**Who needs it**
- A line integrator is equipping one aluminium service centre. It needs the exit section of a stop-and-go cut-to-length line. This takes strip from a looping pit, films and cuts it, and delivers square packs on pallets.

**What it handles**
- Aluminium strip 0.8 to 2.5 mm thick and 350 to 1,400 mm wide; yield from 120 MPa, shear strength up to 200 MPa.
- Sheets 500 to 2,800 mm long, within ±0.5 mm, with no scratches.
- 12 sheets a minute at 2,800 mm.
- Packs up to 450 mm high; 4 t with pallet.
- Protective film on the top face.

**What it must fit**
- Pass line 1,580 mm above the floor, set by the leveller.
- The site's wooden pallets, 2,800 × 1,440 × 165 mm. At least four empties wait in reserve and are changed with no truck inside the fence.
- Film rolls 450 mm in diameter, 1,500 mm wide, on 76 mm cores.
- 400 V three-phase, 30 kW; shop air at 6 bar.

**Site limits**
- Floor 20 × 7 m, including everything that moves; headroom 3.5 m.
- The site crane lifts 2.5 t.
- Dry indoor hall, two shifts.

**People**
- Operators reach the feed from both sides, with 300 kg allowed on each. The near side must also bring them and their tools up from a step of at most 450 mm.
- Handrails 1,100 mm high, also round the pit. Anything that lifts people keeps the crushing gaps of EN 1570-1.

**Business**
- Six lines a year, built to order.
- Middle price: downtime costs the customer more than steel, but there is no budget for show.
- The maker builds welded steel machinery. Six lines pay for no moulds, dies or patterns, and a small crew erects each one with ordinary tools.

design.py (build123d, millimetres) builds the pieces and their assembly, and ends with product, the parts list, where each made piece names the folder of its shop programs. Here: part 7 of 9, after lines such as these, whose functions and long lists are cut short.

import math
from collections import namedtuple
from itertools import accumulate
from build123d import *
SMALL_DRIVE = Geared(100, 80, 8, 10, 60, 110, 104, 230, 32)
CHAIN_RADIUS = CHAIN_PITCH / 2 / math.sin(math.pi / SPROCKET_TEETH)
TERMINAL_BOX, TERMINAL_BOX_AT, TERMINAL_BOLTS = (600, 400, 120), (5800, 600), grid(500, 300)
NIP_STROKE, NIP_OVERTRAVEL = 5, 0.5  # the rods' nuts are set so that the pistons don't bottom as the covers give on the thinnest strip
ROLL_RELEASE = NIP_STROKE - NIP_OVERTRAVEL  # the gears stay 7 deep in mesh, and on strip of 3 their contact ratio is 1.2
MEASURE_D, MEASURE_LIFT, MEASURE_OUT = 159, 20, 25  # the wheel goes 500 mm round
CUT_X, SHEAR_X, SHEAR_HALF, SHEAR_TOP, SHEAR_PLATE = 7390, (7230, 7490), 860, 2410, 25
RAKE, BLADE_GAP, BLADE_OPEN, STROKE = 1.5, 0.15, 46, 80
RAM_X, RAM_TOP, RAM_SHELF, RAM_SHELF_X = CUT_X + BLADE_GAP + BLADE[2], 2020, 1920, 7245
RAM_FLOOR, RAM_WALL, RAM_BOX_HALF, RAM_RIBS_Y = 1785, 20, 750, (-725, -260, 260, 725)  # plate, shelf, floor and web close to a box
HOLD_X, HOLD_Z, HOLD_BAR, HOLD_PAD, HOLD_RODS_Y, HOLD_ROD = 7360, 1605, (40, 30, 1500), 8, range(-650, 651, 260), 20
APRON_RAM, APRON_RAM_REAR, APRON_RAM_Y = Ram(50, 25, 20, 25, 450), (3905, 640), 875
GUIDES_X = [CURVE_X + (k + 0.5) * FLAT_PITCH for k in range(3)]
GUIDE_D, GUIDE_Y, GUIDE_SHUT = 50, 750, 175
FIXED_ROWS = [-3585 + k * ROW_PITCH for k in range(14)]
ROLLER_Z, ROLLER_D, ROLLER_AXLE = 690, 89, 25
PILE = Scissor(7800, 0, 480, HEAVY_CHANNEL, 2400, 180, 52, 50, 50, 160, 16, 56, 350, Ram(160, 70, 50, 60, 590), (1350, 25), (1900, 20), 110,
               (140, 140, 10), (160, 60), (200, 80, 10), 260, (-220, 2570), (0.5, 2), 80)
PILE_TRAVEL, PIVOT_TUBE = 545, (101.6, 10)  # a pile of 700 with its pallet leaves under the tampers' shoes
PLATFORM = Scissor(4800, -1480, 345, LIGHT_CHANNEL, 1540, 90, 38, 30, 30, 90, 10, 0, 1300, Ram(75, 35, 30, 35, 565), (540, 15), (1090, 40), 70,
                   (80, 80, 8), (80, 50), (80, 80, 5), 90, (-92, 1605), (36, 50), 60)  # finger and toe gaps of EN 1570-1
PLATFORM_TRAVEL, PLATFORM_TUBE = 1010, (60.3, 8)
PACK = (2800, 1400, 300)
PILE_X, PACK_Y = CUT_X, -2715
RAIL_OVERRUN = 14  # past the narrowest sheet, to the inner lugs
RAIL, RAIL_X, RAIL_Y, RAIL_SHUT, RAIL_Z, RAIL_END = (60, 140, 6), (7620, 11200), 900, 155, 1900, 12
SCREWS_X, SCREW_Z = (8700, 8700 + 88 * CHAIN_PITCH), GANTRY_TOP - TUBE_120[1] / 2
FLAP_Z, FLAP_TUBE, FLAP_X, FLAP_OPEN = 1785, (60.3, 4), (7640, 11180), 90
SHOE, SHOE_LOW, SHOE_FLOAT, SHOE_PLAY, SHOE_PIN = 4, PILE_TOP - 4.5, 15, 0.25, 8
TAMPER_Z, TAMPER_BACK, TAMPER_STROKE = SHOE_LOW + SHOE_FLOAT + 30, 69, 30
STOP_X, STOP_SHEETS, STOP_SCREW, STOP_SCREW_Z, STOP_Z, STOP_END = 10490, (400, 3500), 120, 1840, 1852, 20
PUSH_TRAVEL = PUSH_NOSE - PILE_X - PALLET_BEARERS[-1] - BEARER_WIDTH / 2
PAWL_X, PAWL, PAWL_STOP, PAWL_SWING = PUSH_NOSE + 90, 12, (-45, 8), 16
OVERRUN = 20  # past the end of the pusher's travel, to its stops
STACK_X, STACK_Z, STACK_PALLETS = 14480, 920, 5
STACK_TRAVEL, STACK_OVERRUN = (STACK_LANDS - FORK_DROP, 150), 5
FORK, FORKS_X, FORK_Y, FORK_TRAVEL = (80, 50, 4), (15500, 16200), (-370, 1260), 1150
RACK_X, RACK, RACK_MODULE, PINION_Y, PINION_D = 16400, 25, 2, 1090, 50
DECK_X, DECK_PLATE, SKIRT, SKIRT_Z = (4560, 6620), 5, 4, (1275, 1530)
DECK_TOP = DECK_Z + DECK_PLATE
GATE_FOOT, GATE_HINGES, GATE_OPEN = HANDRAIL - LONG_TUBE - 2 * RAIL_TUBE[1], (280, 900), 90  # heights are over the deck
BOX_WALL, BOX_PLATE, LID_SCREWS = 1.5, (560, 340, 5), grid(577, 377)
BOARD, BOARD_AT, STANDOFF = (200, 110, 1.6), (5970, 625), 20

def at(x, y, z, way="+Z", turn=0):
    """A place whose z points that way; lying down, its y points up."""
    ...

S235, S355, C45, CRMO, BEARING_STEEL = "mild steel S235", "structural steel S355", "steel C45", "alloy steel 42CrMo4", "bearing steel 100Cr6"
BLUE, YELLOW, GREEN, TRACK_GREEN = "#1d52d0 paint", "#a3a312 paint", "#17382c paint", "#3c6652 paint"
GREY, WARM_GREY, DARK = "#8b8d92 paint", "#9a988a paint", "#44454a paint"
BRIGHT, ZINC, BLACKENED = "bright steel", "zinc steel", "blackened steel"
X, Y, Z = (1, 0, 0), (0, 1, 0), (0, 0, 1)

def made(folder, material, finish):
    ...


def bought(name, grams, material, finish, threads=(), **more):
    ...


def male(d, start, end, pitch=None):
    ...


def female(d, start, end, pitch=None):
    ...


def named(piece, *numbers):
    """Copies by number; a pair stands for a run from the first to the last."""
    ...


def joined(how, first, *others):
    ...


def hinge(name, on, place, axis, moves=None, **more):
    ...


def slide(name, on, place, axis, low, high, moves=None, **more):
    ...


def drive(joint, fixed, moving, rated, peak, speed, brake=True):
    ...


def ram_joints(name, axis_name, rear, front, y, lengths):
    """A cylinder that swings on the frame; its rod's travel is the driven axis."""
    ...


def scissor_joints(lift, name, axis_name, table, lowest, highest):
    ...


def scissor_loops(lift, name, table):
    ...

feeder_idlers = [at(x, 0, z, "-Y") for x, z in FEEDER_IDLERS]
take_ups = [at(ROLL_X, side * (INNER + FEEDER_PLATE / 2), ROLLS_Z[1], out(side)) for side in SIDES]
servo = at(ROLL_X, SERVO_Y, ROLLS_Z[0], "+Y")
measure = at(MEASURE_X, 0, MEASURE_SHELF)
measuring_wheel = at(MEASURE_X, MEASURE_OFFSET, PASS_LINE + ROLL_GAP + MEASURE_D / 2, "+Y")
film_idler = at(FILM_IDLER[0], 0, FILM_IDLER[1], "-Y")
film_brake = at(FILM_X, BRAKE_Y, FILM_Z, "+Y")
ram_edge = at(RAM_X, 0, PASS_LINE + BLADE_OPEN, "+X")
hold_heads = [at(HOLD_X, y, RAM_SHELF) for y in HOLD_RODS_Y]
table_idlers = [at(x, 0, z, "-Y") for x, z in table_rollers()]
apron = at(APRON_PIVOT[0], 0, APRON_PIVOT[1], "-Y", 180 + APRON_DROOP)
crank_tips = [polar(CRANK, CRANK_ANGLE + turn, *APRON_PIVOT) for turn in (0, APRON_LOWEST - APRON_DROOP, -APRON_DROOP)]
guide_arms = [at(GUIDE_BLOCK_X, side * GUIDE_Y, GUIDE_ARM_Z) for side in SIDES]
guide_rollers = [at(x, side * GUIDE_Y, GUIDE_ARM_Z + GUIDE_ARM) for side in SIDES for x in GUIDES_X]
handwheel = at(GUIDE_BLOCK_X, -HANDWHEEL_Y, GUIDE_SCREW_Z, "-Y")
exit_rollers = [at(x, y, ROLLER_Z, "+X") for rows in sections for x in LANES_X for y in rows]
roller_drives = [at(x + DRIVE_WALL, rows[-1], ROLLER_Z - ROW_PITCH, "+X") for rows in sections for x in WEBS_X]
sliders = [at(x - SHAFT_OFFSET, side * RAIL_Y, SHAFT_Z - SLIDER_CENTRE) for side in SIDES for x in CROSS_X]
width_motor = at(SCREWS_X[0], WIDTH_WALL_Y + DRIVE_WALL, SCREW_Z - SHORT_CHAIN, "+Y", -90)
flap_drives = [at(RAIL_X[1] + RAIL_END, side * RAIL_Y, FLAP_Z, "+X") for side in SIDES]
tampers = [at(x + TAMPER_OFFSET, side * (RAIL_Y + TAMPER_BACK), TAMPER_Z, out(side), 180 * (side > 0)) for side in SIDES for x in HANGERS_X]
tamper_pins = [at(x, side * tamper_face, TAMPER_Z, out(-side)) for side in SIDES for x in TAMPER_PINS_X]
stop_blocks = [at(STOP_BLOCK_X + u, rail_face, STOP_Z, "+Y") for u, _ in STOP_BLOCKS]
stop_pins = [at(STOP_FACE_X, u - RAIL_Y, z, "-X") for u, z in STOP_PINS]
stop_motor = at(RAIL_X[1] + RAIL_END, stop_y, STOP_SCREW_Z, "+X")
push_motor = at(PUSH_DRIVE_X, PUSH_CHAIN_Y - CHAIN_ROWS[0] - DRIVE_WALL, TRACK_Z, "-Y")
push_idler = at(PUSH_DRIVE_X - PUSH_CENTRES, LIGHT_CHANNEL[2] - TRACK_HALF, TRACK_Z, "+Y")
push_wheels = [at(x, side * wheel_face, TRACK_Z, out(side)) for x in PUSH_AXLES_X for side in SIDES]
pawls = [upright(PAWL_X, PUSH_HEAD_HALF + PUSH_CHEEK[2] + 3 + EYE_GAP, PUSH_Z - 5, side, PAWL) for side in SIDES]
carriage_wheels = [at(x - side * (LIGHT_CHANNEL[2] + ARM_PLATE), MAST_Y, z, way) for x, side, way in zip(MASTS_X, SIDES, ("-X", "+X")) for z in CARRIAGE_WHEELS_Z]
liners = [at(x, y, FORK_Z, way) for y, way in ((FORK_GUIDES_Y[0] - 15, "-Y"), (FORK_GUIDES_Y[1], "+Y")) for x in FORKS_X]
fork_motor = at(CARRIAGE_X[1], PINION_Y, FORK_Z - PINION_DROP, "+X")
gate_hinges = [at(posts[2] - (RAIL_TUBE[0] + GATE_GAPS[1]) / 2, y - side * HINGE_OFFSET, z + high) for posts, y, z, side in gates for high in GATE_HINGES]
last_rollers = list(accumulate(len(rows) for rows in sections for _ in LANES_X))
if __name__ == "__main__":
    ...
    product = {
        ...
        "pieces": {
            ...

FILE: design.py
            "Pusher chain": bought("roller chain 10B-1, 750 pitches with its anchor, tensioned to 2 kN", 11000, "steel", BLACKENED),
            "Magazine sill": made("magazine_sill", S235, GREY),
            "Far post": made("far_post", S235, GREY),
            "Magazine cross beam": made("magazine_cross_beam", S235, GREY),
            "Near post": made("near_post", S235, GREY),
            "Mast": made("mast", S235, GREY),
            "Magazine foot": made("magazine_foot", S235, GREY),
            "Magazine cap": made("magazine_cap", S235, "#c4c8d0 paint"),
            "Magazine brace": made("magazine_brace", S235, GREY),
            "Side beam": made("side_beam", S235, GREY),
            "Rear side beam": made("rear_side_beam", S235, GREY),
            "Side brace": made("side_brace", S235, GREY),
            "Stack lug": made("stack_lug", S235, GREY),
            "Roof pad": made("roof_pad", S235, GREY),
            "Carriage tie": made("carriage_tie", S235, GREY),
            "Carriage side": made("carriage_side", S235, GREY),
            "Fork frame": made("fork_frame", S235, GREY),
            "Carriage stub": made("carriage_stub", S355, GREY),
            "Wall beam": made("wall_beam", S235, GREY),
            "Slat": made("slat", S235, GREY),
            "Fork liner": made("fork_liner", "acetal (POM)", "white plastic"),
            "Ram barrel": bought("hydraulic cylinder 63/35 x 365, eyes for 30 mm pins, 180 bar, with hose-burst valve and position sensor", 7186, "steel", DARK),
            "Ram rod": bought("hydraulic cylinder 63/35 x 365, eyes for 30 mm pins, 180 bar, with hose-burst valve and position sensor", 4934, "steel", "chrome"),
            "Pinion": bought("rack and pinion set, module 2, 25 x 25, 25 teeth on a keyed shaft", 800, "steel", BLACKENED, [female(8, (0, 0, SMALL_DRIVE.thick + SMALL_DRIVE.depth), (0, 0, SMALL_DRIVE.depth - 10))]),
            "Small motor": bought("geared motor 400 V 0.37 kW, 10:1, 22 N m, with brake, absolute encoder and geared limit switch", 9500, "aluminium", GREY),
            "Small motor sleeve": bought("geared motor 400 V 0.37 kW, 10:1, 22 N m, with brake, absolute encoder and geared limit switch", 450, "steel", BRIGHT),
            "Fork yoke": made("fork_yoke", S235, GREY),
            "Fork": made("fork", S355, GREY),
            "Rack": bought("rack and pinion set, module 2, 25 x 25, 25 teeth on a keyed shaft", 7400, "steel", BLACKENED, [female(10, (0, 0, 0), (0, 0, 24))]),
            "Fork stop": bought("spring pin ISO 8752 10 x 100", 37, "spring steel", BLACKENED),
            "Roof beam": made("roof_beam", S235, GREY),
            "Roof brace": made("roof_brace", S235, GREY),
            "Roof end": made("roof_end", S235, GREY),
            "Platform arm": made("platform_arm", S355, BLUE),
            "Platform beam": made("platform_beam", S355, BLUE),
            "Platform pivot tube": made("platform_pivot_tube", S355, BLUE),
            "Arm spacer": made("arm_spacer", S355, ZINC),
            "Lift chock": made("lift_chock", S235, YELLOW),
            "Platform rod lug": made("platform_rod_lug", S355, BLUE),
            "Platform inner stub": made("platform_inner_stub", S355, BLUE),
            "Platform outer tie": made("platform_outer_tie", S355, BLUE),
            "Platform outer stub": made("platform_outer_stub", S355, BLUE),
            "Platform pivot block": made("platform_pivot_block", S235, ZINC),
            "Platform ram tie": made("platform_ram_tie", S355, BLUE),
            "Platform end tie": made("platform_end_tie", S235, BLUE),
            "Platform tie plate": made("platform_tie_plate", S235, BLUE),
            "Platform floor lug": made("platform_floor_lug", S355, BLUE),
            "Frame rod": made("frame_rod", S235, DARK),
            "Platform floor channel": made("platform_floor_channel", S235, BLUE),
            "Deck": made("deck", S235, "#7f858a paint"),
            "Deck channel": made("deck_channel", S235, BLUE),
            "Outer skirt": made("outer_skirt", S235, BLUE),
            "Inner skirt": made("inner_skirt", S235, BLUE),
            "End skirt": made("end_skirt", S235, BLUE),
            "Skirt tab": made("skirt_tab", S235, BLUE),
            "Platform post": made("platform_post", S235, BLUE),
            "Button post": made("button_post", S235, BLUE),
            "Near handrail": made("near_handrail", S235, BLUE),
            "Near knee rail": made("near_knee_rail", S235, BLUE),
            "End handrail": made("end_handrail", S235, BLUE),
            "End knee rail": made("end_knee_rail", S235, BLUE),
            "Short tube": made("short_tube", S235, BLUE),
            "Short bar": made("short_bar", S235, BLUE),
            "Long tube": made("long_tube", S235, BLUE),
            "Near gate bar": made("near_gate_bar", S235, BLUE),
            "Gate stop": made("gate_stop", S235, BLUE),
            "Ladder stile": made("ladder_stile", S235, BLUE),
            "Hinge pin": bought("self-closing weld-on gate hinge 22 x 125, 4 N m", 260, "steel", BLUE),
            "Hinge knuckle": bought("self-closing weld-on gate hinge 22 x 125, 4 N m", 140, "steel", BLUE),
            "Gate switch": bought("inductive safety switch 24 V, output 1.5 A, M12 plug", 70, "PBT-GF30", "#26282c plastic"),
            "Cable duct": bought("self-adhesive cable trunking 30 x 20, with lid", 240, "PVC", "#8d8f9c plastic"),
            "Bolted skirt": made("bolted_skirt", S235, BLUE),
            "Long safety edge": bought("safety edge 25 x 25 on an aluminium rail, 2010 long, 24 V 30 mA, plugs at both ends", 1500, "aluminium", "#9ea2b0 plastic"),
            "End safety edge": bought("safety edge 25 x 25 on an aluminium rail, 698 long, 24 V 30 mA, plugs at both ends", 520, "aluminium", "#9ea2b0 plastic"),
            "Far deck": made("far_deck", S235, "#7f858a paint"),
            "Cheek bracket": made("cheek_bracket", S235, BLUE),
            "Base bracket": made("base_bracket", S235, BLUE),
            "Joist": made("joist", S235, BLUE),
            "Bracket flange": made("bracket_flange", S235, BLUE),
            "Far skirt": made("far_skirt", S235, BLUE),
            "Far end skirt": made("far_end_skirt", S235, BLUE),
            "Far knee rail": made("far_knee_rail", S235, BLUE),
            "Pendant": bought("push button station, up and down, 24 V 3 A", 380, "PC", "#dfe3ec plastic"),
            "Stop button": bought("emergency stop station, two NC contacts, 24 V 3 A", 260, "PC", "#b0202c plastic"),
            "Cap screw M4x8": {"bought": "ISO4762 M4x8"},
            "Guard top rail": made("guard_top_rail", S235, YELLOW),
            "Tall post": made("tall_post", S235, YELLOW),
            "Tall post foot": made("tall_post_foot", S235, YELLOW),
            "Tall post cap": made("tall_post_cap", S235, YELLOW),
            "Gate upright": made("gate_upright", S235, YELLOW),
            "Guard low rail": made("guard_low_rail", S235, YELLOW),
            "Guard upright": made("guard_upright", S235, YELLOW),
            "Guard mid rail": made("guard_mid_rail", S235, YELLOW),
            "Guard gate rail": made("guard_gate_rail", S235, YELLOW),
            "Guard rod": made("guard_rod", S235, GREY),
            "Pit handrail": made("pit_handrail", S235, YELLOW),
            "Pit return": made("pit_return", S235, YELLOW),
            "Pit post": made("pit_post", S235, YELLOW),
            "Pit foot": made("pit_foot", S235, YELLOW),
            "Pit knee rail": made("pit_knee_rail", S235, YELLOW),
            "Toe board": made("toe_board", S235, YELLOW),
            "Toe return": made("toe_return", S235, YELLOW),
            "Terminal box": bought("steel terminal box 600 x 400 x 120, IP54, with membrane glands, earth stud and a modular line socket", 8200, "steel", "#c9cbc8 paint", [female(6, (u, v, TERMINAL_BOX[2]), (u, v, TERMINAL_BOX[2] - 14)) for u, v in LID_SCREWS]),
            "Mounting plate": made("mounting_plate", S235, ZINC),
            "Terminal strip": bought("two-tier terminal blocks 800 V 32 A with earth terminals, on a 35 mm DIN rail", 1400, "PA6", "#8c8f94 plastic"),
            "Standoff": bought("hexagon standoff M4 x 20, male and female", 6, "brass", "brass", [male(4, (0, 0, 0), (0, 0, -BOX_PLATE[2])), female(4, (0, 0, STANDOFF), (0, 0, STANDOFF - 10))]),
            "Distribution board": made("distribution_board", "FR4", "green"),
            "Terminal box lid": bought("gasketed lid 600 x 400 for a steel terminal box", 3700, "steel", "#c9cbc8 paint"),
            "Valve island": bought("air valve island, six 5/3 closed-centre valves 24 V 4 W, with soft-start dump valve, bus node, inputs, filter and a regulator for each valve", 2600, "aluminium", "anodised aluminium"),
            "Bolt M8x12": {"bought": "ISO4017 M8x12"},
            "Power pack": bought("hydraulic power pack 400 V 7.5 kW, 50 l/min to 80 bar and 22 l/min to 180 bar, with accumulator, flow divider, five seat valves 24 V, two dump valves that open without current, hand pump and bus node", 290000, "steel", DARK),
            "Light sensor": bought("laser distance sensor 24 V 40 mA, range 4 m, M12 plug", 70, "PBT-GF30", "#26282c plastic"),
            "Loop scanner": bought("laser scanner 24 V 150 mA, 90 degrees, range 8 m, M12 plug", 160, "PBT-GF30", "#26282c plastic"),
            "Cap screw M4x12": {"bought": "ISO4762 M4x12"},
        },
        "bodies": {
            "frame": [],
            **{f"idler {k}": [f"Idler-{k}"] for k in range(1, 22)},
            **{f"guide roller {k}": [f"Guide roller-{k}"] for k in range(1, 7)},
            **{f"exit drive {k}": [f"Roller motor shaft-{k}", f"Sprocket-{k}", f"Set screw M6x10-{k}"] for k in range(1, 5)},
            **{f"exit roller {k}": [f"Exit roller-{k}"] for k in range(1, 49)},
            "measuring slide": ["Air rod-1", "Length encoder-1", "Cap screw M8x20-1"],
            "measuring wheel": ["Measuring wheel-1"],
            "feed rolls": ["Roll tube-1", *named("Roll disc", 1, 2, 5, 6), "Gear journal-1", "Drive journal-1", "Roll cover-1", *named("Bearing 60 ring", 1, 2),
                *named("Set screw M10x10", 3, 4), "Roll key-1", "Drive key-1", "Roll gear-1", "Feed servo sleeve-1", *named("Journal cap", 1, 3),
                *named("Bolt M16x30", 1, 3)],
            "upper roll": ["Roll tube-2", *named("Roll disc", 3, 4, 7, 8), "Gear journal-2", "Plain journal-1", "Roll cover-2", *named("Take up ring", 1, 2),
                *named("Set screw M10x10", 1, 2), "Roll key-2", "Roll gear-2", "Journal cap-2", "Bolt M16x30-2"],
            "roll release": [*named("Take up housing", 1, 2), *named("Nip rod", 1, 2), *named("Washer M20", (1, 4)), *named("Nut M20", (1, 4))],
            "film spindle": ["Film spindle-1", "Film roll-1", *named("Core chuck", 1, 2), *named("Set screw M10x10", 5, 6), "Safety chuck head-1",
                "Braked chuck head-1", "Film brake rotor-1"],
            "film idler": ["Idler-22"],
            "shear ram": ["Ram plate-1", "Ram shelf-1", "Ram floor-1", "Face bar-2", *named("Ram rib", (1, 4)), *named("Ram lug", (5, 8)), "Blade seat-2", *named("Blade", (4, 6)),
                *named("Cap screw M12x35", (14, 22)), *named("Shear rod", 1, 2), *named("Ram pin", 3, 4), *named("Washer M12", 9, 10), *named("Bolt M12x25", 9, 10)],
            "hold-down": ["Hold down bar-1", *named("Hold down rod", (1, 6)), "Hold down pad-1", *named("Hold down spring", (1, 6)), *named("Washer M12", (1, 6)),
                *named("Bolt M12x25", (1, 6))],
            "near guide": ["Guide block-1", "Guide nut-1", *named("Cap screw M5x20", 1, 2), "Guide arm-1", *named("Cap screw M8x35", 11, 12), *named("Guide stud", (1, 3))],
            "far guide": ["Guide block-2", "Guide nut-2", *named("Cap screw M5x20", 3, 4), "Guide arm-2", *named("Cap screw M8x35", 13, 14), *named("Guide stud", (4, 6))],
            "strip guides": ["Guide screw-1", *named("Bearing 20 ring", 1, 2), *named("Set screw M6x6", 1, 2), "Handwheel-1", "Set screw M10x10-7"],
            "apron": ["Apron shaft-1", *named("Apron arm", 1, 2), "Apron rod-1", *named("Bearing 30 ring", 1, 2), *named("Set screw M6x6", 3, 4), "Apron crank-1",
                "Crank stud-1", "Spring pin-1", "Washer M8-2", "Bolt M8x16-4"],
            "apron barrel": ["Apron barrel-1"],
            "apron rod": ["Apron ram rod-1"],
            "lift inner arms": [*named("Lift arm", 1, 2), "Lift beam-1", "Lift pivot tube-1", *named("Lift rod lug", 1, 2), *named("Lift inner stub", (1, 4)), *named("Bush 50", 1, 2),
                *named("Lift middle pin", 1, 2), *named("Washer M20", 5, 6), *named("Bolt M20x40", 1, 2), *named("Lift wheel", 3, 4), *named("Bush 50", 11, 12),
                "Lift ram pin-2", "Washer M20-8", "Bolt M20x40-4"],
            "lift outer arms": [*named("Lift arm", 3, 4), "Lift outer tie-1", *named("Lift outer stub", (1, 4)), *named("Bush 50", 3, 4), *named("Lift wheel", 1, 2),
                *named("Bush 50", 9, 10)],
            "lift table": [*named("Lift pivot block", 3, 4), *named("Bush 50", 7, 8), *named("Lift table channel", 1, 2), "Table side-1", *named("Table web", 1, 2),
                *named("Bolt M16x30", (38, 45)), *named("Roller motor", 3, 4), *named("Bolt M10x25", (21, 28)), *named("Exit roller core", (29, 48)),
                *named("Roller axle", (15, 24)), *named("Short chain", (29, 48)), "Table casing-1", *named("Bolt M8x16", (9, 11)),
                           "Table chain cover-1", *named("Cover tab", (5, 7)), *named("Bolt M8x12", (5, 7)), *named("Pallet ramp", (1, 3)), "Pallet guide-1", "Beam block-1"],
            "lift barrel": ["Lift barrel-1"],
            "lift rod": ["Lift rod-1"],
            "finished pack": ["Pallet-1", "Pack-1"],
            "pile": ["Pallet-2", "Pack-2"],
            "width screw 1": [*named("Bearing 30 ring", 3, 4), "Right hand screw-1", "Coupling-1", "Left hand screw-1", *named("Spring pin", 2, 3), *named("Set screw M6x6", 8, 9),
                "Sprocket-6", "Set screw M6x10-12"],
            "width screw 2": [*named("Bearing 30 ring", 5, 6), "Right hand screw-2", "Coupling-2", "Left hand screw-2", *named("Spring pin", 4, 5), *named("Set screw M6x6", 10, 11),
                "Sprocket-7", "Set screw M6x10-13"],
            "stacker rails": [*named("Slider", (1, 3)), "Near rail-1", *named("Slider pad", (1, 3)), "Near head plate-1", "Near tail plate-1", *named("Tamper hanger", 1, 2),
                *named("Tamper plate", 1, 2), "Bearing 25 housing-1", *named("Bolt M14x25", 13, 14), "Flap actuator-1", *named("Cap screw M8x20", (4, 7), (16, 19)),
                *named("Air cylinder", 2, 3), *named("Cap screw M5x90", (5, 12)), "Profile rail-1", *named("Cap screw M5x20", (29, 58)), "Bearing 20 housing-3",
                *named("Bolt M10x25", 43, 44), "Small motor-1", *named("Right hand nut", 1, 2), *named("Cap screw M6x25", (3, 6)), *named("Cap screw M8x90", (1, 12))],
            "far rail": [*named("Slider", (4, 6)), "Far rail-1", *named("Slider pad", (4, 6)), "Far head plate-1", "Far tail plate-1", "Bearing 25 housing-2",
                *named("Bolt M14x25", 15, 16), "Flap actuator-2", *named("Cap screw M8x20", (8, 11)), *named("Left hand nut", 1, 2), *named("Cap screw M6x25", (7, 10)),
                *named("Cap screw M8x90", (13, 24)), *named("Tamper hanger", 3, 4), *named("Tamper plate", 3, 4), *named("Air cylinder", 4, 5),
                         *named("Cap screw M5x90", (13, 20))],
            "near flap": ["Flap tube-1", *named("Flap arm", (1, 8), 17), *named("Flap ledge", (1, 4)), "Magazine cap-5", "Flap pivot-1", "Flap drive pivot-1", "Flap key-1", "Bearing 25 ring-1",
                "Set screw M6x6-5", "Flap actuator hub-1", "Washer M10-1", "Bolt M10x25-41", *named("Roller track", (1, 4)), *named("Cap screw M5x20", (5, 16))],
            "far flap": ["Flap tube-2", *named("Flap arm", (9, 16), 18), *named("Flap ledge", (5, 8)), "Magazine cap-6", "Flap pivot-2", "Flap drive pivot-2", "Flap key-2", "Bearing 25 ring-2",
                "Set screw M6x6-6", "Flap actuator hub-2", "Washer M10-2", "Bolt M10x25-42", *named("Roller track", (5, 8)), *named("Cap screw M5x20", (17, 28))],
            "side tamper": [*named("Air rod", 2, 3), "Tamper bar-1", *named("Cap screw M8x20", 12, 13), *named("Shoe pin", (1, 3))],
            "far tamper": [*named("Air rod", 4, 5), "Tamper bar-2", *named("Cap screw M8x20", 14, 15), *named("Shoe pin", (4, 6))],
            "near shoe": ["Tamper shoe-1"],
            "far shoe": ["Tamper shoe-2"],
            "stop shoe": ["Stop shoe-1", "Stop pad-1"],
            "end stop": [*named("Profile carriage", 1, 2), "Stop hanger-1", "Stop face-1", "Stop nut lug-1", *named("Shoe pin", (7, 10)), "Stop nut-1", *named("Cap screw M6x25", 1, 2),
                *named("Cap screw M5x20", (59, 66))],
            "stop screw": ["Stop screw-1", "Bearing 20 ring-3", "Set screw M6x6-7", "Small motor sleeve-1", "Washer M8-3", "Bolt M8x16-12"],
            "width motor": ["Sprocket-5", "Axis motor shaft-1", "Set screw M6x10-11"],
            "pallet pusher": ["Pusher ram-1", *named("Pusher axle", 1, 2), "Pusher dog-1", *named("Pusher collar", (1, 4)), "Pusher head-1", *named("Pusher cheek", 1, 2), "Chain anchor-1",
                              *named("Cap screw M8x20", 20, 21), *named("Pawl stud", 1, 2), *named("Pawl stop", 1, 2), "Washer M8-4", "Washer M8-5",
                "Bolt M8x16-13", "Bolt M8x16-14", *named("Wheel", (1, 4)), *named("Bush 30", (1, 4))],
            **{f"pawl {k}": [f"Pawl-{k}"] for k in (1, 2)},
            "chain idler": ["Chain idler-1"],
            "pusher drive": ["Axis motor shaft-2", "Sprocket-8", "Set screw M6x10-14"],
            "magazine lift": ["Carriage tie-1", *named("Carriage side", 1, 2), *named("Fork frame", 1, 2), *named("Carriage stub", (1, 4)), *named("Stack lug", 3, 4),
                *named("Wall beam", (1, 3)), *named("Slat", (1, 4)), *named("Wheel", (5, 8)), *named("Bush 30", (5, 8)), *named("Fork liner", (1, 4)),
                *named("Washer M10", (3, 10)), *named("Bolt M10x40", (5, 12)), "Ram rod-1", "Ram pin-6", "Washer M12-12", "Bolt M12x25-12", "Small motor-2",
                *named("Cap screw M8x20", (22, 25))],
            "fork pinion": ["Pinion-1", "Small motor sleeve-2", "Washer M8-6", "Bolt M8x16-15"],
            "magazine forks": ["Fork yoke-1", *named("Fork", 1, 2), "Rack-1", "Bolt M10x40-13", *named("Fork stop", 1, 2)],
            "pallet stack": [*named("Pallet", (3, 7))],
            "platform inner arms": [*named("Platform arm", 1, 2), *named("Platform beam", 1, 2), *named("Platform rod lug", 1, 2), *named("Platform inner stub", (1, 4)),
                *named("Bush 30", 9, 10, 19, 20), *named("Ram pin", 7, 8), *named("Washer M12", 13, 14, 16), *named("Bolt M12x25", 13, 14, 16),
                *named("Wheel", 11, 12), "Ram pin-10", "Platform pivot tube-1", *named("Arm spacer", 1, 2)],
            "platform outer arms": [*named("Platform arm", 3, 4), "Platform outer tie-1", *named("Platform outer stub", (1, 4)), *named("Bush 30", 11, 12, 17, 18), *named("Wheel", 9, 10)],
            "deck": [*named("Platform pivot block", 3, 4), *named("Bush 30", 15, 16), "Deck-1", *named("Deck channel", 1, 2), "Outer skirt-1", "Inner skirt-1", "End skirt-1",
                *named("Skirt tab", 1, 2), *named("Platform post", (1, 5)), "Button post-1", "Near handrail-1", "Near knee rail-1", "End handrail-1", "End knee rail-1",
                "Short tube-1", *named("Short bar", 1, 2), "Cable duct-1", *named("Bolt M10x25", (85, 88)), "Bolted skirt-1", *named("Bolt M8x16", (16, 19)),
                *named("Long safety edge", 1, 2), *named("End safety edge", 1, 2), *named("Cap screw M4x8", (1, 16)), "Pendant-1", "Stop button-1",
                *named("Cap screw M4x8", (17, 20)), *named("Hinge pin", 1, 2), "Gate stop-1", "Gate switch-1", *named("Cap screw M4x12", 1, 2)],
            "near gate": [*named("Long tube", 2, 3), *named("Long tube", 6, 7), "Near gate bar-1", *named("Hinge knuckle", 1, 2)],
            "far gate": [*named("Long tube", 4, 5), *named("Short tube", 4, 5), "Short bar-9", *named("Hinge knuckle", 3, 4)],
            "platform barrel": ["Ram barrel-2"],
            "platform rod": ["Ram rod-2"],
        },
        # The welds are MAG fillets, laid in a jig before the frames are painted. Every screw goes in with medium thread locker.
        "joins": [
            *joined("weld", "Base top-1", *named("Base side", 1, 2), *named("Base end", 1, 2), *named("Base rib", 1, 2)),
            *joined("weld", "Base side-1", *named("Base end", 1, 2), "Base rib-1", *named("Anchor lug", 1, 3)),
            *joined("weld", "Base side-2", *named("Base end", 1, 2), "Base rib-2", *named("Anchor lug", 2, 4)),
            *joined("weld", "Feeder side-1", "Feeder sole-2", *named("Feeder tie", (1, 3)), "Pass table-1", "Ledge-2", *named("Ledge gusset", 1, 3)),
            *joined("weld", "Feeder side-2", "Feeder sole-1", *named("Feeder tie", (1, 3)), "Pass table-1", "Ledge-1", *named("Ledge gusset", 2, 4)),
            ["Feeder tie-3", "Measure shelf-1", "weld"], *joined("weld", "Ledge-1", *named("Ledge gusset", 2, 4)),
            *joined("weld", "Ledge-2", *named("Ledge gusset", 1, 3)), *joined("weld", "Roll tube-1", *named("Roll disc", 1, 2)),
            *joined("weld", "Roll tube-2", *named("Roll disc", 3, 4)), ["Roll disc-1", "Gear journal-1", "weld"], ["Roll disc-2", "Drive journal-1", "weld"],
            ["Roll disc-3", "Gear journal-2", "weld"], ["Roll disc-4", "Plain journal-1", "weld"], ["Guard face-1", "Guard rim-1", "weld"],
            *joined("weld", "Stand side-1", *named("Stand cross bar", 1, 2), *named("Stand leg", 1, 3), "Stand gusset-1"),
            *joined("weld", "Stand side-2", *named("Stand cross bar", 1, 2), *named("Stand leg", 2, 4), "Stand gusset-2", "Brake bracket-1"),
            *joined("weld", "Stand inner side-1", *named("Stand cross bar", 1, 2), "Pedestal-1"),
            *joined("weld", "Stand inner side-2", *named("Stand cross bar", 1, 2), "Pedestal-2"), *joined("weld", "Stand cross bar-3", *named("Stand leg", 1, 2)),
            ["Stand leg-1", "Stand foot-1", "weld"], ["Stand leg-2", "Stand foot-2", "weld"], *joined("weld", "Stand leg-3", "Stand foot-3", "Stand gusset-1"),
            *joined("weld", "Stand leg-4", "Stand foot-4", "Stand gusset-2"), ["Pedestal-1", "Pedestal cap-1", "weld"], ["Pedestal-2", "Pedestal cap-2", "weld"],
            *joined("weld", "Lower beam-1", *named("Shear side", 1, 2), "Beam box-1", "Blade seat-1", "Entry plate-1", *named("Shear sole", 1, 2)),
            *joined("weld", "Shear side-1", "Beam box-1", "Shear sole-2", "Shear crown-1", "Crown rib-1"),
            *joined("weld", "Shear side-2", "Beam box-1", "Shear sole-1", "Shear crown-1", "Crown rib-1"), ["Beam box-1", "Entry plate-1", "weld"],
            *joined("weld", "Shear crown-1", "Crown rib-1", *named("Ram lug", (1, 4))),
            *joined("weld", "Ram shelf-1", "Ram plate-1", *named("Ram rib", (1, 4)), *named("Ram lug", (5, 8))),
            *joined("weld", "Ram plate-1", *named("Ram rib", (1, 4)), "Blade seat-2"), *joined("weld", "Hold down bar-1", *named("Hold down rod", (1, 6))),
            ["Entry cover-1", "Cover grip-1", "weld"], *joined("weld", "Table wall-1", "Table foot-1", *named("Cheek", 1, 2)),
            *joined("weld", "Cheek-1", *named("Feeder tie", (4, 6)), "Cheek flange-2", "Ladder bar-1"),
            *joined("weld", "Cheek-2", *named("Feeder tie", (4, 6)), "Cheek flange-1", "Ladder bar-2", "Cheek stud-1"),
            *joined("weld", "Apron shaft-1", *named("Apron arm", 1, 2)), *joined("weld", "Apron rod-1", *named("Apron arm", 1, 2)),
            ["Apron crank-1", "Crank stud-1", "weld"], *joined("weld", "Lift arm-1", "Lift beam-1", "Lift pivot tube-1", *named("Lift inner stub", 1, 3)),
            *joined("weld", "Lift arm-2", "Lift beam-1", "Lift pivot tube-1", *named("Lift inner stub", 2, 4)),
            *joined("weld", "Lift beam-1", *named("Lift rod lug", 1, 2)), *joined("weld", "Lift arm-3", "Lift outer tie-1", *named("Lift outer stub", 1, 3)),
            *joined("weld", "Lift arm-4", "Lift outer tie-1", *named("Lift outer stub", 2, 4)),
            *joined("weld", "Lift ram tie-1", *named("Lift tie plate", 1, 2), *named("Lift floor lug", 1, 2)),
            *joined("weld", "Lift end tie-1", *named("Lift tie plate", 3, 4)), *joined("weld", "Lift end tie-2", *named("Lift tie plate", 5, 6)),
            *joined("weld", "Lift floor channel-1", *named("Frame foot", 1, 2)), *joined("weld", "Lift floor channel-2", *named("Frame foot", 3, 4)),
            *joined("weld", "Lift table channel-1", "Table side-1", *named("Table web", 1, 2)),
            *joined("weld", "Lift table channel-2", "Table side-1", *named("Table web", 1, 2)),
            *joined("weld", "Conveyor bearer-1", "Conveyor side-1", *named("Conveyor web", 1, 2), *named("Conveyor leg", 1, 4), "Middle leg-1"),
            *joined("weld", "Conveyor bearer-2", "Conveyor side-1", *named("Conveyor web", 1, 2), *named("Conveyor leg", 2, 5), "Middle leg-2"),
            *joined("weld", "Conveyor bearer-3", "Conveyor side-1", *named("Conveyor web", 1, 2), *named("Conveyor leg", 3, 6), "Middle leg-3"),
            *joined("weld", "Feeder tie-7", "Conveyor bearer-3", "Conveyor side-1"),
            ["Conveyor side-1", "Side cap-1", "weld"], ["Conveyor web-1", "Pack stop-1", "weld"], ["Conveyor web-2", "Casing end-1", "weld"],
            ["Conveyor leg-1", "Conveyor leg plate-1", "weld"], ["Conveyor leg-2", "Conveyor leg plate-2", "weld"], ["Conveyor leg-3", "Conveyor leg plate-3", "weld"],
            ["Conveyor leg-4", "Conveyor leg plate-4", "weld"], ["Conveyor leg-5", "Conveyor leg plate-5", "weld"], ["Conveyor leg-6", "Conveyor leg plate-6", "weld"],
            ["Middle leg-1", "Leg plate-1", "weld"], ["Middle leg-2", "Leg plate-2", "weld"], ["Middle leg-3", "Leg plate-3", "weld"],
            *joined("weld", "Gantry beam-1", *named("Gantry leg", 1, 3), *named("Beam cap", 1, 3), *named("Knee", 1, 3), *named("Beam block", 2, 3), *named("Bearing pad", 1, 3), *named("Cross pad", 1, 3, 5)),
            *joined("weld", "Gantry beam-2", *named("Gantry leg", 2, 4), *named("Beam cap", 2, 4), *named("Knee", 2, 4), *named("Bearing pad", 2, 4), *named("Cross pad", 2, 4, 6), *named("Width motor cheek", 1, 2)),
            *joined("weld", "Gantry leg-1", "Gantry foot-1", "Knee-1"), *joined("weld", "Gantry leg-2", "Gantry foot-2", "Knee-2"),
            *joined("weld", "Gantry leg-3", "Gantry foot-3", "Knee-3"), *joined("weld", "Gantry leg-4", "Gantry foot-4", "Knee-4"),
            *joined("weld", "Width motor plate-1", *named("Width motor cheek", 1, 2)),
            *joined("weld", "Cross member-1", *named("Cross cap", 1, 2), *named("Cross riser", 1, 2), *named("Shaft lug", (1, 4))),
            *joined("weld", "Cross member-2", *named("Cross cap", 3, 4), *named("Cross riser", 3, 4), *named("Shaft lug", (5, 8))),
            *joined("weld", "Cross member-3", *named("Cross cap", 5, 6), *named("Cross riser", 5, 6), *named("Shaft lug", (9, 12))),
            ["Cross riser-1", "Cross foot-1", "weld"], ["Cross riser-2", "Cross foot-2", "weld"], ["Cross riser-3", "Cross foot-3", "weld"],
            ["Cross riser-4", "Cross foot-4", "weld"], ["Cross riser-5", "Cross foot-5", "weld"], ["Cross riser-6", "Cross foot-6", "weld"],
            *joined("weld", "Near rail-1", *named("Slider pad", (1, 3)), "Near head plate-1", "Near tail plate-1", *named("Tamper hanger", 1, 2)),
            *joined("weld", "Far rail-1", *named("Slider pad", (4, 6)), "Far head plate-1", "Far tail plate-1"), ["Tamper hanger-1", "Tamper plate-1", "weld"],
            ["Tamper hanger-2", "Tamper plate-2", "weld"], *joined("weld", "Flap tube-1", *named("Flap arm", (1, 8), 17), "Flap pivot-1", "Flap drive pivot-1"),

            *joined("weld", "Flap tube-2", *named("Flap arm", (9, 16), 18), "Flap pivot-2", "Flap drive pivot-2"), *joined("weld", "Flap ledge-1", *named("Flap arm", 1, 2)),
            *joined("weld", "Flap ledge-2", *named("Flap arm", 3, 4)), *joined("weld", "Flap ledge-3", *named("Flap arm", 5, 6)),
            *joined("weld", "Flap ledge-4", *named("Flap arm", 7, 8)), *joined("weld", "Flap ledge-5", *named("Flap arm", 9, 10)),
            *joined("weld", "Flap ledge-6", *named("Flap arm", 11, 12)), *joined("weld", "Flap ledge-7", *named("Flap arm", 13, 14)),
            ["Magazine cap-5", "Flap arm-17", "weld"], ["Magazine cap-6", "Flap arm-18", "weld"],
            *joined("weld", "Flap ledge-8", *named("Flap arm", 15, 16)), *joined("weld", "Stop hanger-1", "Stop face-1", "Stop nut lug-1"),
            *joined("weld", "Chain guard-1", *named("Chain guard end", 1, 2)),
            *joined("weld", "Track rail-1", *named("Track tie", (1, 7)), "Wear strip-1", *named("Outrigger", 1, 2), "Sensor arm-1", "Pusher motor plate-1", "Leg plate-12"),
            *joined("weld", "Track rail-2", *named("Track tie", (1, 7)), "Wear strip-2", *named("Outrigger", 1, 2), "Sensor arm-2"),
            *joined("weld", "Track leg-1", "Track tie-1", "Leg plate-4", "Track low tie-1"),
            *joined("weld", "Track leg-2", "Track tie-1", "Leg plate-5", "Track low tie-1"),
            *joined("weld", "Track leg-3", "Track tie-2", "Leg plate-6", "Track low tie-2"),
            *joined("weld", "Track leg-4", "Track tie-2", "Leg plate-7", "Track low tie-2"),
            *joined("weld", "Track leg-5", "Track tie-3", "Leg plate-8", "Track low tie-3"),
            *joined("weld", "Track leg-6", "Track tie-3", "Leg plate-9", "Track low tie-3"),
            *joined("weld", "Track leg-7", "Track tie-4", "Leg plate-10", "Track low tie-4"),
            *joined("weld", "Track leg-8", "Track tie-4", "Leg plate-11", "Track low tie-4"), ["Wear strip-1", "Pusher motor plate-1", "weld"],
            *joined("weld", "Fence bearer-1", *named("Outrigger", 1, 2), *named("Fence post", 1, 3, 5)),
            *joined("weld", "Fence bearer-2", *named("Outrigger", 1, 2), *named("Fence post", 2, 4, 6)), *joined("weld", "Fence-1", *named("Fence post", 1, 3, 5)),
            *joined("weld", "Fence-2", *named("Fence post", 2, 4, 6)), ["Sensor arm-1", "Sensor post-1", "weld"], ["Sensor arm-2", "Sensor post-2", "weld"],
            *joined("weld", "Pusher axle-1", "Pusher ram-1", "Pusher dog-1", *named("Pusher collar", 1, 2)),
            *joined("weld", "Pusher axle-2", "Pusher ram-1", *named("Pusher collar", 3, 4)), *joined("weld", "Pusher head-1", "Pusher ram-1", *named("Pusher cheek", 1, 2)),
            *joined("weld", "Far post-1", "Magazine sill-1", *named("Magazine cross beam", 1, 2), "Magazine foot-3", "Magazine cap-3", "Magazine brace-2", *named("Side beam", 1, 2), "Side brace-1", "Roof pad-1"),
            *joined("weld", "Far post-2", "Magazine sill-1", *named("Magazine cross beam", 3, 4), "Magazine foot-4", "Magazine cap-4", "Magazine brace-4", *named("Rear side beam", 1, 2), "Side brace-2", "Roof pad-2"),
            *joined("weld", "Magazine sill-1", *named("Mast", 1, 2), *named("Stack lug", 1, 2)),
            *joined("weld", "Near post-1", *named("Magazine cross beam", 1, 2), "Magazine foot-1", "Magazine cap-1", "Magazine brace-1", "Roof pad-3"),
            *joined("weld", "Magazine cross beam-2", *named("Magazine brace", 1, 2)),
            *joined("weld", "Near post-2", *named("Magazine cross beam", 3, 4), "Magazine foot-2", "Magazine cap-2", "Magazine brace-3", "Roof pad-4"),
            *joined("weld", "Magazine cross beam-4", *named("Magazine brace", 3, 4)), *joined("weld", "Mast-1", "Magazine foot-5", *named("Side beam", 1, 2)),
            *joined("weld", "Mast-2", "Magazine foot-6", *named("Rear side beam", 1, 2)), ["Side beam-1", "Side brace-1", "weld"],
            ["Rear side beam-1", "Side brace-2", "weld"],
            *joined("weld", "Carriage side-1", "Carriage tie-1", *named("Fork frame", 1, 2), *named("Carriage stub", 1, 2), *named("Wall beam", (1, 3))),
            *joined("weld", "Carriage side-2", "Carriage tie-1", *named("Fork frame", 1, 2), *named("Carriage stub", 3, 4), *named("Wall beam", (1, 3))),
            *joined("weld", "Carriage tie-1", *named("Stack lug", 3, 4)), *joined("weld", "Wall beam-1", *named("Slat", (1, 4))),
            *joined("weld", "Wall beam-2", *named("Slat", (1, 4))), *joined("weld", "Wall beam-3", *named("Slat", (1, 4))),
            *joined("weld", "Fork yoke-1", *named("Fork", 1, 2)), *joined("weld", "Roof beam-1", *named("Roof brace", 1, 2), *named("Roof end", 1, 2)),
            ["Roof brace-1", "Roof end-3", "weld"], ["Roof brace-2", "Roof end-4", "weld"],
            *joined("weld", "Platform arm-1", *named("Platform beam", 1, 2), *named("Platform inner stub", 1, 3)),
            *joined("weld", "Platform arm-2", *named("Platform beam", 1, 2), *named("Platform inner stub", 2, 4)),
            *joined("weld", "Platform beam-1", *named("Platform rod lug", 1, 2)),
            *joined("weld", "Platform arm-3", "Platform outer tie-1", *named("Platform outer stub", 1, 3)),
            *joined("weld", "Platform arm-4", "Platform outer tie-1", *named("Platform outer stub", 2, 4)),
            *joined("weld", "Platform ram tie-1", *named("Platform tie plate", 1, 2), *named("Platform floor lug", 1, 2)),
            *joined("weld", "Platform end tie-1", *named("Platform tie plate", 3, 4)),
            *joined("weld", "Platform end tie-2", *named("Platform tie plate", 5, 6), "Frame rod-1"),
            *joined("weld", "Platform floor channel-1", *named("Frame foot", 5, 6)), *joined("weld", "Platform floor channel-2", *named("Frame foot", 7, 8)),
            *joined("weld", "Deck-1", *named("Deck channel", 1, 2), "Outer skirt-1", "Inner skirt-1", "End skirt-1", *named("Skirt tab", 1, 2), *named("Platform post", (1, 5)), "Button post-1"),
            *joined("weld", "Deck channel-1", "Outer skirt-1", "End skirt-1"), *joined("weld", "Deck channel-2", "Inner skirt-1", "End skirt-1"),
            *joined("weld", "End skirt-1", "Outer skirt-1", "Inner skirt-1"),
            *joined("weld", "Near handrail-1", "Platform post-1", "Button post-1"),
            *joined("weld", "Near knee rail-1", "Platform post-1", "Button post-1"), *joined("weld", "Platform post-2", "End handrail-1", "End knee rail-1"),
            *joined("weld", "Platform post-3", "End handrail-1", "End knee rail-1"),
            *joined("weld", "Platform post-4", "Short tube-1", *named("Short bar", 1, 2)),
            *joined("weld", "Platform post-5", "Short tube-1", *named("Short bar", 1, 2)),
            *joined("weld", "Far deck-1", "Cheek bracket-1", "Base bracket-1", *named("Joist", (1, 3)), "Far skirt-1", *named("Far end skirt", 1, 2), *named("Platform post", (6, 9)), "Button post-2"),
            *joined("weld", "Cheek bracket-1", *named("Joist", (1, 3)), "Bracket flange-1", "Far skirt-1"),
            *joined("weld", "Base bracket-1", *named("Joist", (1, 3)), "Bracket flange-2", "Far skirt-1"),
            *joined("weld", "Long tube-1", "Button post-2", "Short tube-2"), *joined("weld", "Platform post-6", "Short tube-2", "Short bar-3"),
            *joined("weld", "Far knee rail-1", "Platform post-6", "Button post-2"), *joined("weld", "Platform post-7", "Short tube-3", "Short bar-4"),
            *joined("weld", "Platform post-8", "Short tube-2", "Short bar-3"),
            *joined("weld", "Platform post-9", "Short tube-3", "Short bar-4"),
            *joined("weld", "Guard top rail-1", *named("Tall post", 1, 2), "Gate upright-1", "Guard upright-1", "Guard rod-1"),
            *joined("weld", "Tall post-1", "Tall post foot-1", "Tall post cap-1", "Guard low rail-1", "Guard mid rail-1"),
            *joined("weld", "Tall post-2", "Tall post foot-2", "Tall post cap-2", *named("Guard gate rail", 1, 2)),
            *joined("weld", "Gate upright-1", "Guard low rail-1", "Guard mid rail-2", *named("Guard gate rail", 1, 2)),
            *joined("weld", "Guard upright-1", "Guard low rail-1", *named("Guard mid rail", 1, 2)),
            *joined("weld", "Pit handrail-1", *named("Pit return", 1, 2), *named("Pit post", (1, 6))),
            *joined("weld", "Pit handrail-2", *named("Pit return", 3, 4), *named("Pit post", (9, 14))),
            *joined("weld", "Pit post-7", "Pit return-1", "Pit foot-7", "Pit knee rail-1", "Toe return-1"),
            *joined("weld", "Pit post-8", "Pit return-2", "Pit foot-8", "Pit knee rail-1", "Toe return-2"),
            *joined("weld", "Pit post-15", "Pit return-3", "Pit foot-15", "Pit knee rail-2", "Toe return-3"),
            *joined("weld", "Pit post-16", "Pit return-4", "Pit foot-16", "Pit knee rail-2", "Toe return-4"),
            *joined("weld", "Pit post-1", "Pit foot-1", "Pit knee rail-1", "Toe board-1"), *joined("weld", "Pit post-2", "Pit foot-2", "Pit knee rail-1", "Toe board-1"),
            *joined("weld", "Pit post-3", "Pit foot-3", "Pit knee rail-1", "Toe board-1"), *joined("weld", "Pit post-4", "Pit foot-4", "Pit knee rail-1", "Toe board-1"),
            *joined("weld", "Pit post-5", "Pit foot-5", "Pit knee rail-1", "Toe board-1"), *joined("weld", "Pit post-6", "Pit foot-6", "Pit knee rail-1", "Toe board-1"),
            *joined("weld", "Pit post-9", "Pit foot-9", "Pit knee rail-2", "Toe board-2"),
            *joined("weld", "Pit post-10", "Pit foot-10", "Pit knee rail-2", "Toe board-2"),
            *joined("weld", "Pit post-11", "Pit foot-11", "Pit knee rail-2", "Toe board-2"),
            *joined("weld", "Pit post-12", "Pit foot-12", "Pit knee rail-2", "Toe board-2"),
            *joined("weld", "Pit post-13", "Pit foot-13", "Pit knee rail-2", "Toe board-2"),
            *joined("weld", "Pit post-14", "Pit foot-14", "Pit knee rail-2", "Toe board-2"), *joined("weld", "Toe board-1", *named("Toe return", 1, 2)),
            *joined("weld", "Toe board-2", *named("Toe return", 3, 4)), ["Roll cover-1", "Roll tube-1", "glue"], ["Roll cover-2", "Roll tube-2", "glue"],
            ["Hold down pad-1", "Hold down bar-1", "glue"], *joined("press", "Spring pin-1", "Apron crank-1", "Apron shaft-1"), ["Bush 50-1", "Lift arm-1", "press"],
            ["Bush 50-2", "Lift arm-2", "press"], ["Bush 50-3", "Lift arm-3", "press"], ["Bush 50-4", "Lift arm-4", "press"],
            ["Bush 50-5", "Lift pivot block-1", "press"], ["Bush 50-6", "Lift pivot block-2", "press"], ["Bush 50-7", "Lift pivot block-3", "press"],
            ["Bush 50-8", "Lift pivot block-4", "press"], ["Bush 50-9", "Lift wheel-1", "press"], ["Bush 50-10", "Lift wheel-2", "press"],
            ["Bush 50-11", "Lift wheel-3", "press"], ["Bush 50-12", "Lift wheel-4", "press"], ["Pack-1", "Pallet-1", "rests"], ["Pack-2", "Pallet-2", "rests"],
            ["Stop pad-1", "Stop shoe-1", "glue"], *joined("press", "Spring pin-2", "Right hand screw-1", "Coupling-1"),
            *joined("press", "Spring pin-3", "Left hand screw-1", "Coupling-1"), *joined("press", "Spring pin-4", "Right hand screw-2", "Coupling-2"),
            *joined("press", "Spring pin-5", "Left hand screw-2", "Coupling-2"), *[[f"Pawl stop-{k}", f"Pusher cheek-{k}", "press"] for k in (1, 2)], ["Bush 30-1", "Wheel-1", "press"],
            ["Bush 30-2", "Wheel-2", "press"], ["Bush 30-3", "Wheel-3", "press"], ["Bush 30-4", "Wheel-4", "press"], ["Bush 30-5", "Wheel-5", "press"],
            ["Bush 30-6", "Wheel-6", "press"], ["Bush 30-7", "Wheel-7", "press"], ["Bush 30-8", "Wheel-8", "press"], ["Fork stop-1", "Fork-1", "press"],
            ["Fork stop-2", "Fork-2", "press"], ["Pallet-4", "Pallet-3", "rests"], ["Pallet-5", "Pallet-4", "rests"], ["Pallet-6", "Pallet-5", "rests"],
            ["Pallet-7", "Pallet-6", "rests"], ["Bush 30-9", "Platform arm-1", "press"], ["Bush 30-10", "Platform arm-2", "press"],
            ["Bush 30-11", "Platform arm-3", "press"], ["Bush 30-12", "Platform arm-4", "press"], ["Bush 30-13", "Platform pivot block-1", "press"],
            ["Bush 30-14", "Platform pivot block-2", "press"], ["Bush 30-15", "Platform pivot block-3", "press"], ["Bush 30-16", "Platform pivot block-4", "press"],
            ["Bush 30-17", "Wheel-9", "press"], ["Bush 30-18", "Wheel-10", "press"], ["Bush 30-19", "Wheel-11", "press"], ["Bush 30-20", "Wheel-12", "press"],
            ["Dowel-9", "Feeder sole-2", "press"], ["Dowel-10", "Feeder sole-1", "press"], ["Dowel-11", "Shear sole-2", "press"], ["Dowel-12", "Shear sole-1", "press"],
            ["Roll disc-5", "Gear journal-1", "weld"], ["Roll disc-6", "Drive journal-1", "weld"], ["Roll disc-7", "Gear journal-2", "weld"], ["Roll disc-8", "Plain journal-1", "weld"],
            ["Guide lip-1", "Pass table-1", "weld"], ["Guide lip-2", "Entry cover-1", "weld"], *joined("glue", "Pass table-1", "Table liner-1", "Table liner-2"), ["Table liner-3", "Entry plate-1", "glue"],
            *joined("weld", "Ram floor-1", "Ram plate-1", "Face bar-2", *named("Ram rib", (1, 4))), ["Face bar-2", "Ram shelf-1", "weld"], ["Face bar-1", "Lower beam-1", "weld"],
            *joined("press", "Shear side-1", *named("Dowel", 1, 2, 5, 6)), *joined("press", "Shear side-2", *named("Dowel", 3, 4, 7, 8)),
            *joined("weld", "Far rail-1", *named("Tamper hanger", 3, 4)), ["Tamper hanger-3", "Tamper plate-3", "weld"], ["Tamper hanger-4", "Tamper plate-4", "weld"],
            *joined("weld", "Conveyor chain cover-1", *named("Cover tab", (1, 4))), *joined("weld", "Table chain cover-1", *named("Cover tab", (5, 7))),
            *joined("weld", "Table casing-1", *named("Pallet ramp", (1, 3))), *joined("weld", "Pallet guide-1", "Beam block-1", *named("Table web", 1, 2)), ["Beam block-1", "Table side-1", "weld"],
            *joined("weld", "Conveyor side-1", *named("Sensor plate", 1, 2)),
            *[[f"Pusher cheek-{k}", f"Pawl stud-{k}", "weld"] for k in (1, 2)], *joined("weld", "Chain guide-1", *named("Track tie", (1, 7))),
            *joined("weld", "Platform pivot tube-1", *named("Platform arm", 1, 2)),
            *[weld for stile in named("Long tube", 2, 3) for weld in joined("weld", stile, *named("Long tube", 6, 7), "Near gate bar-1")],
            *[weld for stile in named("Long tube", 4, 5) for weld in joined("weld", stile, *named("Short tube", 4, 5), "Short bar-9")],
            *joined("weld", "Long tube-3", *named("Hinge knuckle", 1, 2)), *joined("weld", "Platform post-2", *named("Hinge pin", 1, 2)), ["Gate stop-1", "Button post-1", "weld"],
            *joined("weld", "Long tube-5", *named("Hinge knuckle", 3, 4)), *joined("weld", "Platform post-7", *named("Hinge pin", 3, 4)), ["Gate stop-2", "Button post-2", "weld"],
            *[weld for k in (1, 2) for weld in joined("weld", f"Ladder stile-{k}", "Far skirt-1", *named("Short bar", (5, 8)))],
            ["Sensor plate-3", "Pit post-11", "weld"],
            ["Cable duct-1", "Platform post-2", "glue"],
        ],
        "joints": [
            hinge("feed rolls", "frame", servo, Y),
            slide("roll release", "frame", take_ups[0], Z, -NIP_OVERTRAVEL, ROLL_RELEASE),
            hinge("upper roll", "roll release", take_ups[0], Y),
            slide("measuring slide", "frame", measure, Z, 0, MEASURE_LIFT),
            hinge("measuring wheel", "measuring slide", measuring_wheel, Y),
            hinge("film spindle", "frame", film_brake, Y),
            hinge("film idler", "frame", film_idler, Y),
            *[hinge(f"idler {k}", "frame", place, Y) for k, place in enumerate(feeder_idlers, 1)],
            slide("shear ram", "frame", ram_edge, Z, -STROKE, 0),
            slide("hold-down", "shear ram", hold_heads[1], Z, 0, STROKE - 10),
            *ram_joints("apron", "threading apron", APRON_RAM_REAR, crank_tips[0], APRON_RAM_Y, [math.dist(APRON_RAM_REAR, tip) for tip in crank_tips[1:]]),
            hinge("apron", "frame", apron, Y),
            hinge("strip guides", "frame", handwheel, Y, range=[0, (GUIDE_Y - GUIDE_SHUT) * 90], holds_by=["Guide nut-1", "Guide screw-1"]),
            slide("near guide", "frame", guide_arms[0], Y, 0, GUIDE_Y - GUIDE_SHUT),
            slide("far guide", "frame", guide_arms[1], Y, GUIDE_SHUT - GUIDE_Y, 0),
            *[hinge(f"guide roller {k}", "near guide" if k <= len(GUIDES_X) else "far guide", place, Z) for k, place in enumerate(guide_rollers, 1)],
            *[hinge(f"idler {k}", "frame", place, Y) for k, place in enumerate(table_idlers, len(feeder_idlers) + 1)],
            # The pile lift starts at the top with an empty pallet, and sinks as the pile grows.
            *scissor_joints(PILE, "lift", "pile lift", "lift table", PILE.rise, PILE.rise + PILE_TRAVEL),
            *[hinge(f"exit drive {k}", "frame" if k < 3 else "lift table", place, X) for k, place in enumerate(roller_drives, 1)],
            *[hinge(f"exit roller {k}", "frame" if k <= 2 * len(FIXED_ROWS) else "lift table", place, X) for k, place in enumerate(exit_rollers, 1)],
            slide("finished pack", "frame", at(PILE_X, PACK_Y, ROLLER_Z), Z, 0, 500, loose=True),
            slide("pile", "lift table", at(PILE_X, 0, ROLLER_Z), Z, 0, 100, loose=True),
            slide("stacker rails", "frame", sliders[1], Y, 0, RAIL_Y - RAIL_SHUT + RAIL_OVERRUN),
            slide("far rail", "frame", sliders[4], Y, RAIL_SHUT - RAIL_OVERRUN - RAIL_Y, 0),
            *[hinge(f"width screw {k}", "frame", at(x, 0, SCREW_Z), Y) for k, x in enumerate(SCREWS_X, 1)],
            hinge("width motor", "frame", width_motor, Y),
            hinge("near flap", "stacker rails", flap_drives[0], X, range=[0, FLAP_OPEN]),
            hinge("far flap", "far rail", flap_drives[1], (-1, 0, 0), range=[0, FLAP_OPEN]),
            slide("side tamper", "stacker rails", tampers[0], Y, 0, TAMPER_STROKE),
            slide("far tamper", "far rail", tampers[2], (0, -1, 0), 0, TAMPER_STROKE),
            slide("near shoe", "side tamper", tamper_pins[1], Z, 0, SHOE_FLOAT, holds_by="load"),
            slide("far shoe", "far tamper", tamper_pins[4], Z, 0, SHOE_FLOAT, holds_by="load"),
            slide("end stop", "stacker rails", stop_blocks[0], X, *(CUT_X + sheet - STOP_X for sheet in STOP_SHEETS)),
            slide("stop shoe", "end stop", stop_pins[0], Z, 0, SHOE_FLOAT, holds_by="load"),
            hinge("stop screw", "stacker rails", stop_motor, X),
            slide("pallet pusher", "frame", push_wheels[0], (-1, 0, 0), 0, PUSH_TRAVEL + OVERRUN),
            hinge("pusher drive", "frame", push_motor, Y),
            hinge("chain idler", "frame", push_idler, Y),
            *[hinge(f"pawl {k}", "pallet pusher", place, (0, -1, 0), range=[0, PAWL_SWING], holds_by="load") for k, place in enumerate(pawls, 1)],
            slide("magazine lift", "frame", carriage_wheels[0], Z, STACK_TRAVEL[0] - STACK_OVERRUN, STACK_TRAVEL[1] + STACK_OVERRUN),
            slide("magazine forks", "magazine lift", liners[0], Y, 0, FORK_TRAVEL),
            hinge("fork pinion", "magazine lift", fork_motor, X),
            slide("pallet stack", "magazine lift", at(STACK_X, 0, STACK_Z), Z, 0, 100, loose=True),
            *scissor_joints(PLATFORM, "platform", "operator platform", "deck", PLATFORM.rise - PLATFORM_TRAVEL, PLATFORM.rise),
            hinge("near gate", "deck", gate_hinges[0], (0, 0, -1), range=[0, GATE_OPEN], holds_by="hand"),
            hinge("far gate", "frame", gate_hinges[2], Z, range=[0, GATE_OPEN], holds_by="hand"),
        ],
        "couples": [
            {"follows": "upper roll", "drive": "feed rolls", "ratio": -1, "between": ["Roll gear-2", "Roll gear-1"]},
            {"follows": "near guide", "drive": "strip guides", "ratio": 4 / 360, "between": ["Guide nut-1", "Guide screw-1"], "unit": True},
            {"follows": "far guide", "drive": "strip guides", "ratio": -4 / 360, "between": ["Guide nut-2", "Guide screw-1"], "unit": True},
            *[{"follows": f"exit roller {k}", "drive": f"exit drive {lane}", "between": [f"Exit roller-{k}", f"Sprocket-{lane}"], "belt": f"Short chain-{k}"} for lane, k in enumerate(last_rollers, 1)],
            *[{"follows": f"exit roller {k}", "drive": f"exit roller {k + 1}", "between": [f"Exit roller-{k}", f"Exit roller-{k + 1}"], "belt": f"Short chain-{k}"}
              for k in range(len(exit_rollers), 0, -1) if k not in last_rollers],
            {"follows": "width screw 1", "drive": "stacker rails", "ratio": -360 / 6, "between": ["Right hand screw-1", "Right hand nut-1"], "unit": True},
            {"follows": "far rail", "drive": "width screw 1", "ratio": 6 / 360, "between": ["Left hand nut-1", "Left hand screw-1"], "unit": True},
            {"follows": "width screw 2", "drive": "width screw 1", "between": ["Sprocket-7", "Sprocket-6"], "belt": "Width chain-1"},
            {"follows": "width motor", "drive": "width screw 1", "between": ["Sprocket-5", "Sprocket-6"], "belt": "Short chain-49"},
            {"follows": "stop screw", "drive": "end stop", "ratio": -360 / 14, "between": ["Stop screw-1", "Stop nut-1"], "unit": True},
            {"follows": "pusher drive", "drive": "pallet pusher", "ratio": -math.degrees(1 / CHAIN_RADIUS), "cable": True},
            {"follows": "chain idler", "drive": "pusher drive", "between": ["Chain idler-1", "Sprocket-8"], "belt": "Pusher chain-1"},
            {"follows": "fork pinion", "drive": "magazine forks", "ratio": -math.degrees(2 / PINION_D), "between": ["Pinion-1", "Rack-1"], "unit": True},
        ],
        "drives": [
            drive("feed rolls", "Feed servo-1", "Feed servo sleeve-1", 680, 1700, 900),
            # Each of the two nip cylinders gives half.
            drive("roll release", "Nip cylinder-1", "Nip rod-1", 14700, 14700, 50, brake=False),
            drive("measuring slide", "Air cylinder-1", "Air rod-1", 630, 750, 100, brake=False),
            # Each of the two shear cylinders gives half; a flow divider keeps them in step wherever the cut has got to.
            drive("shear ram", "Shear barrel-1", "Shear rod-1", 99000, 112000, 200),
            drive("threading apron", "Apron barrel-1", "Apron ram rod-1", 2200, 2500, 26),  # at 20 bar
            drive("pile lift", "Lift barrel-1", "Lift rod-1", 246000, 277000, 17),
            *[drive(f"exit drive {k}", f"Roller motor-{k}", f"Roller motor shaft-{k}", 210, 380, 190) for k in range(1, 5)],
            drive("stacker rails", "Axis motor-1", "Axis motor shaft-1", 12000, 20000, 20),
            drive("near flap", "Flap actuator-1", "Flap actuator hub-1", 100, 100, 300, brake=False),
            drive("far flap", "Flap actuator-2", "Flap actuator hub-2", 100, 100, 300, brake=False),
            drive("side tamper", "Air cylinder-2", "Air rod-2", 1500, 1500, 100, brake=False),  # two cylinders on one valve
            drive("far tamper", "Air cylinder-4", "Air rod-4", 1500, 1500, 100, brake=False),
            drive("end stop", "Small motor-1", "Small motor sleeve-1", 2000, 3600, 40),
            drive("pallet pusher", "Axis motor-2", "Axis motor shaft-2", 3400, 6000, 200),
            drive("magazine lift", "Ram barrel-1", "Ram rod-1", 11000, 12500, 50),  # at 40 bar
            drive("magazine forks", "Small motor-2", "Small motor sleeve-2", 880, 1500, 200),
            drive("operator platform", "Ram barrel-2", "Ram rod-2", 49000, 56000, 35),
        ],
        "followers": [
            {"joint": "hold-down", "between": ["Hold down pad-1", "Lower beam-1"], "toward": -1},
        ],
        "springs": [
            *[{"copy": f"Hold down spring-{k}", "from": ["shear ram", [HOLD_X, y, RAM_SHELF - RAM_WALL]], "to": ["hold-down", [HOLD_X, y, HOLD_Z + HOLD_BAR[1]]]} for k, y in enumerate(HOLD_RODS_Y, 1)],
        ],
        "loops": [
            {"between": ["apron rod", "apron"], "at": [crank_tips[0][0], APRON_RAM_Y, crank_tips[0][1]], "axis": Y},
            *scissor_loops(PILE, "lift", "lift table"),
            *scissor_loops(PLATFORM, "platform", "deck"),
        ],
        "tools": [
            {"on": "Table web-1", "at": [PILE_X + PACK[0] / 2, 0, ROLLER_Z], "payload_kg": 4000},
            {"on": "Deck-1", "at": [sum(DECK_X) / 2, PLATFORM.y, DECK_TOP], "payload_kg": 300},
        ],
        "stops": [
            *[{"joint": f"pawl {k}", "at": angle, "between": [f"Pawl-{k}", f"Pawl stop-{k}"]} for k in (1, 2) for angle in (0, PAWL_SWING)],
            {"joint": "near gate", "at": 0, "between": ["Long tube-2", "Gate stop-1"]}, {"joint": "near gate", "at": GATE_OPEN, "between": ["Long tube-7", "End handrail-1"]},
            {"joint": "far gate", "at": 0, "between": ["Long tube-4", "Gate stop-2"]}, {"joint": "far gate", "at": GATE_OPEN, "between": ["Short tube-5", "Short tube-3"]},
            *[{"joint": joint, "at": rise, "between": between} for rise in (0, SHOE_FLOAT) for joint, between in
              (("near shoe", ["Tamper shoe-1", "Shoe pin-1"]), ("far shoe", ["Tamper shoe-2", "Shoe pin-4"]), ("stop shoe", ["Stop shoe-1", "Shoe pin-7"]))],
        ],
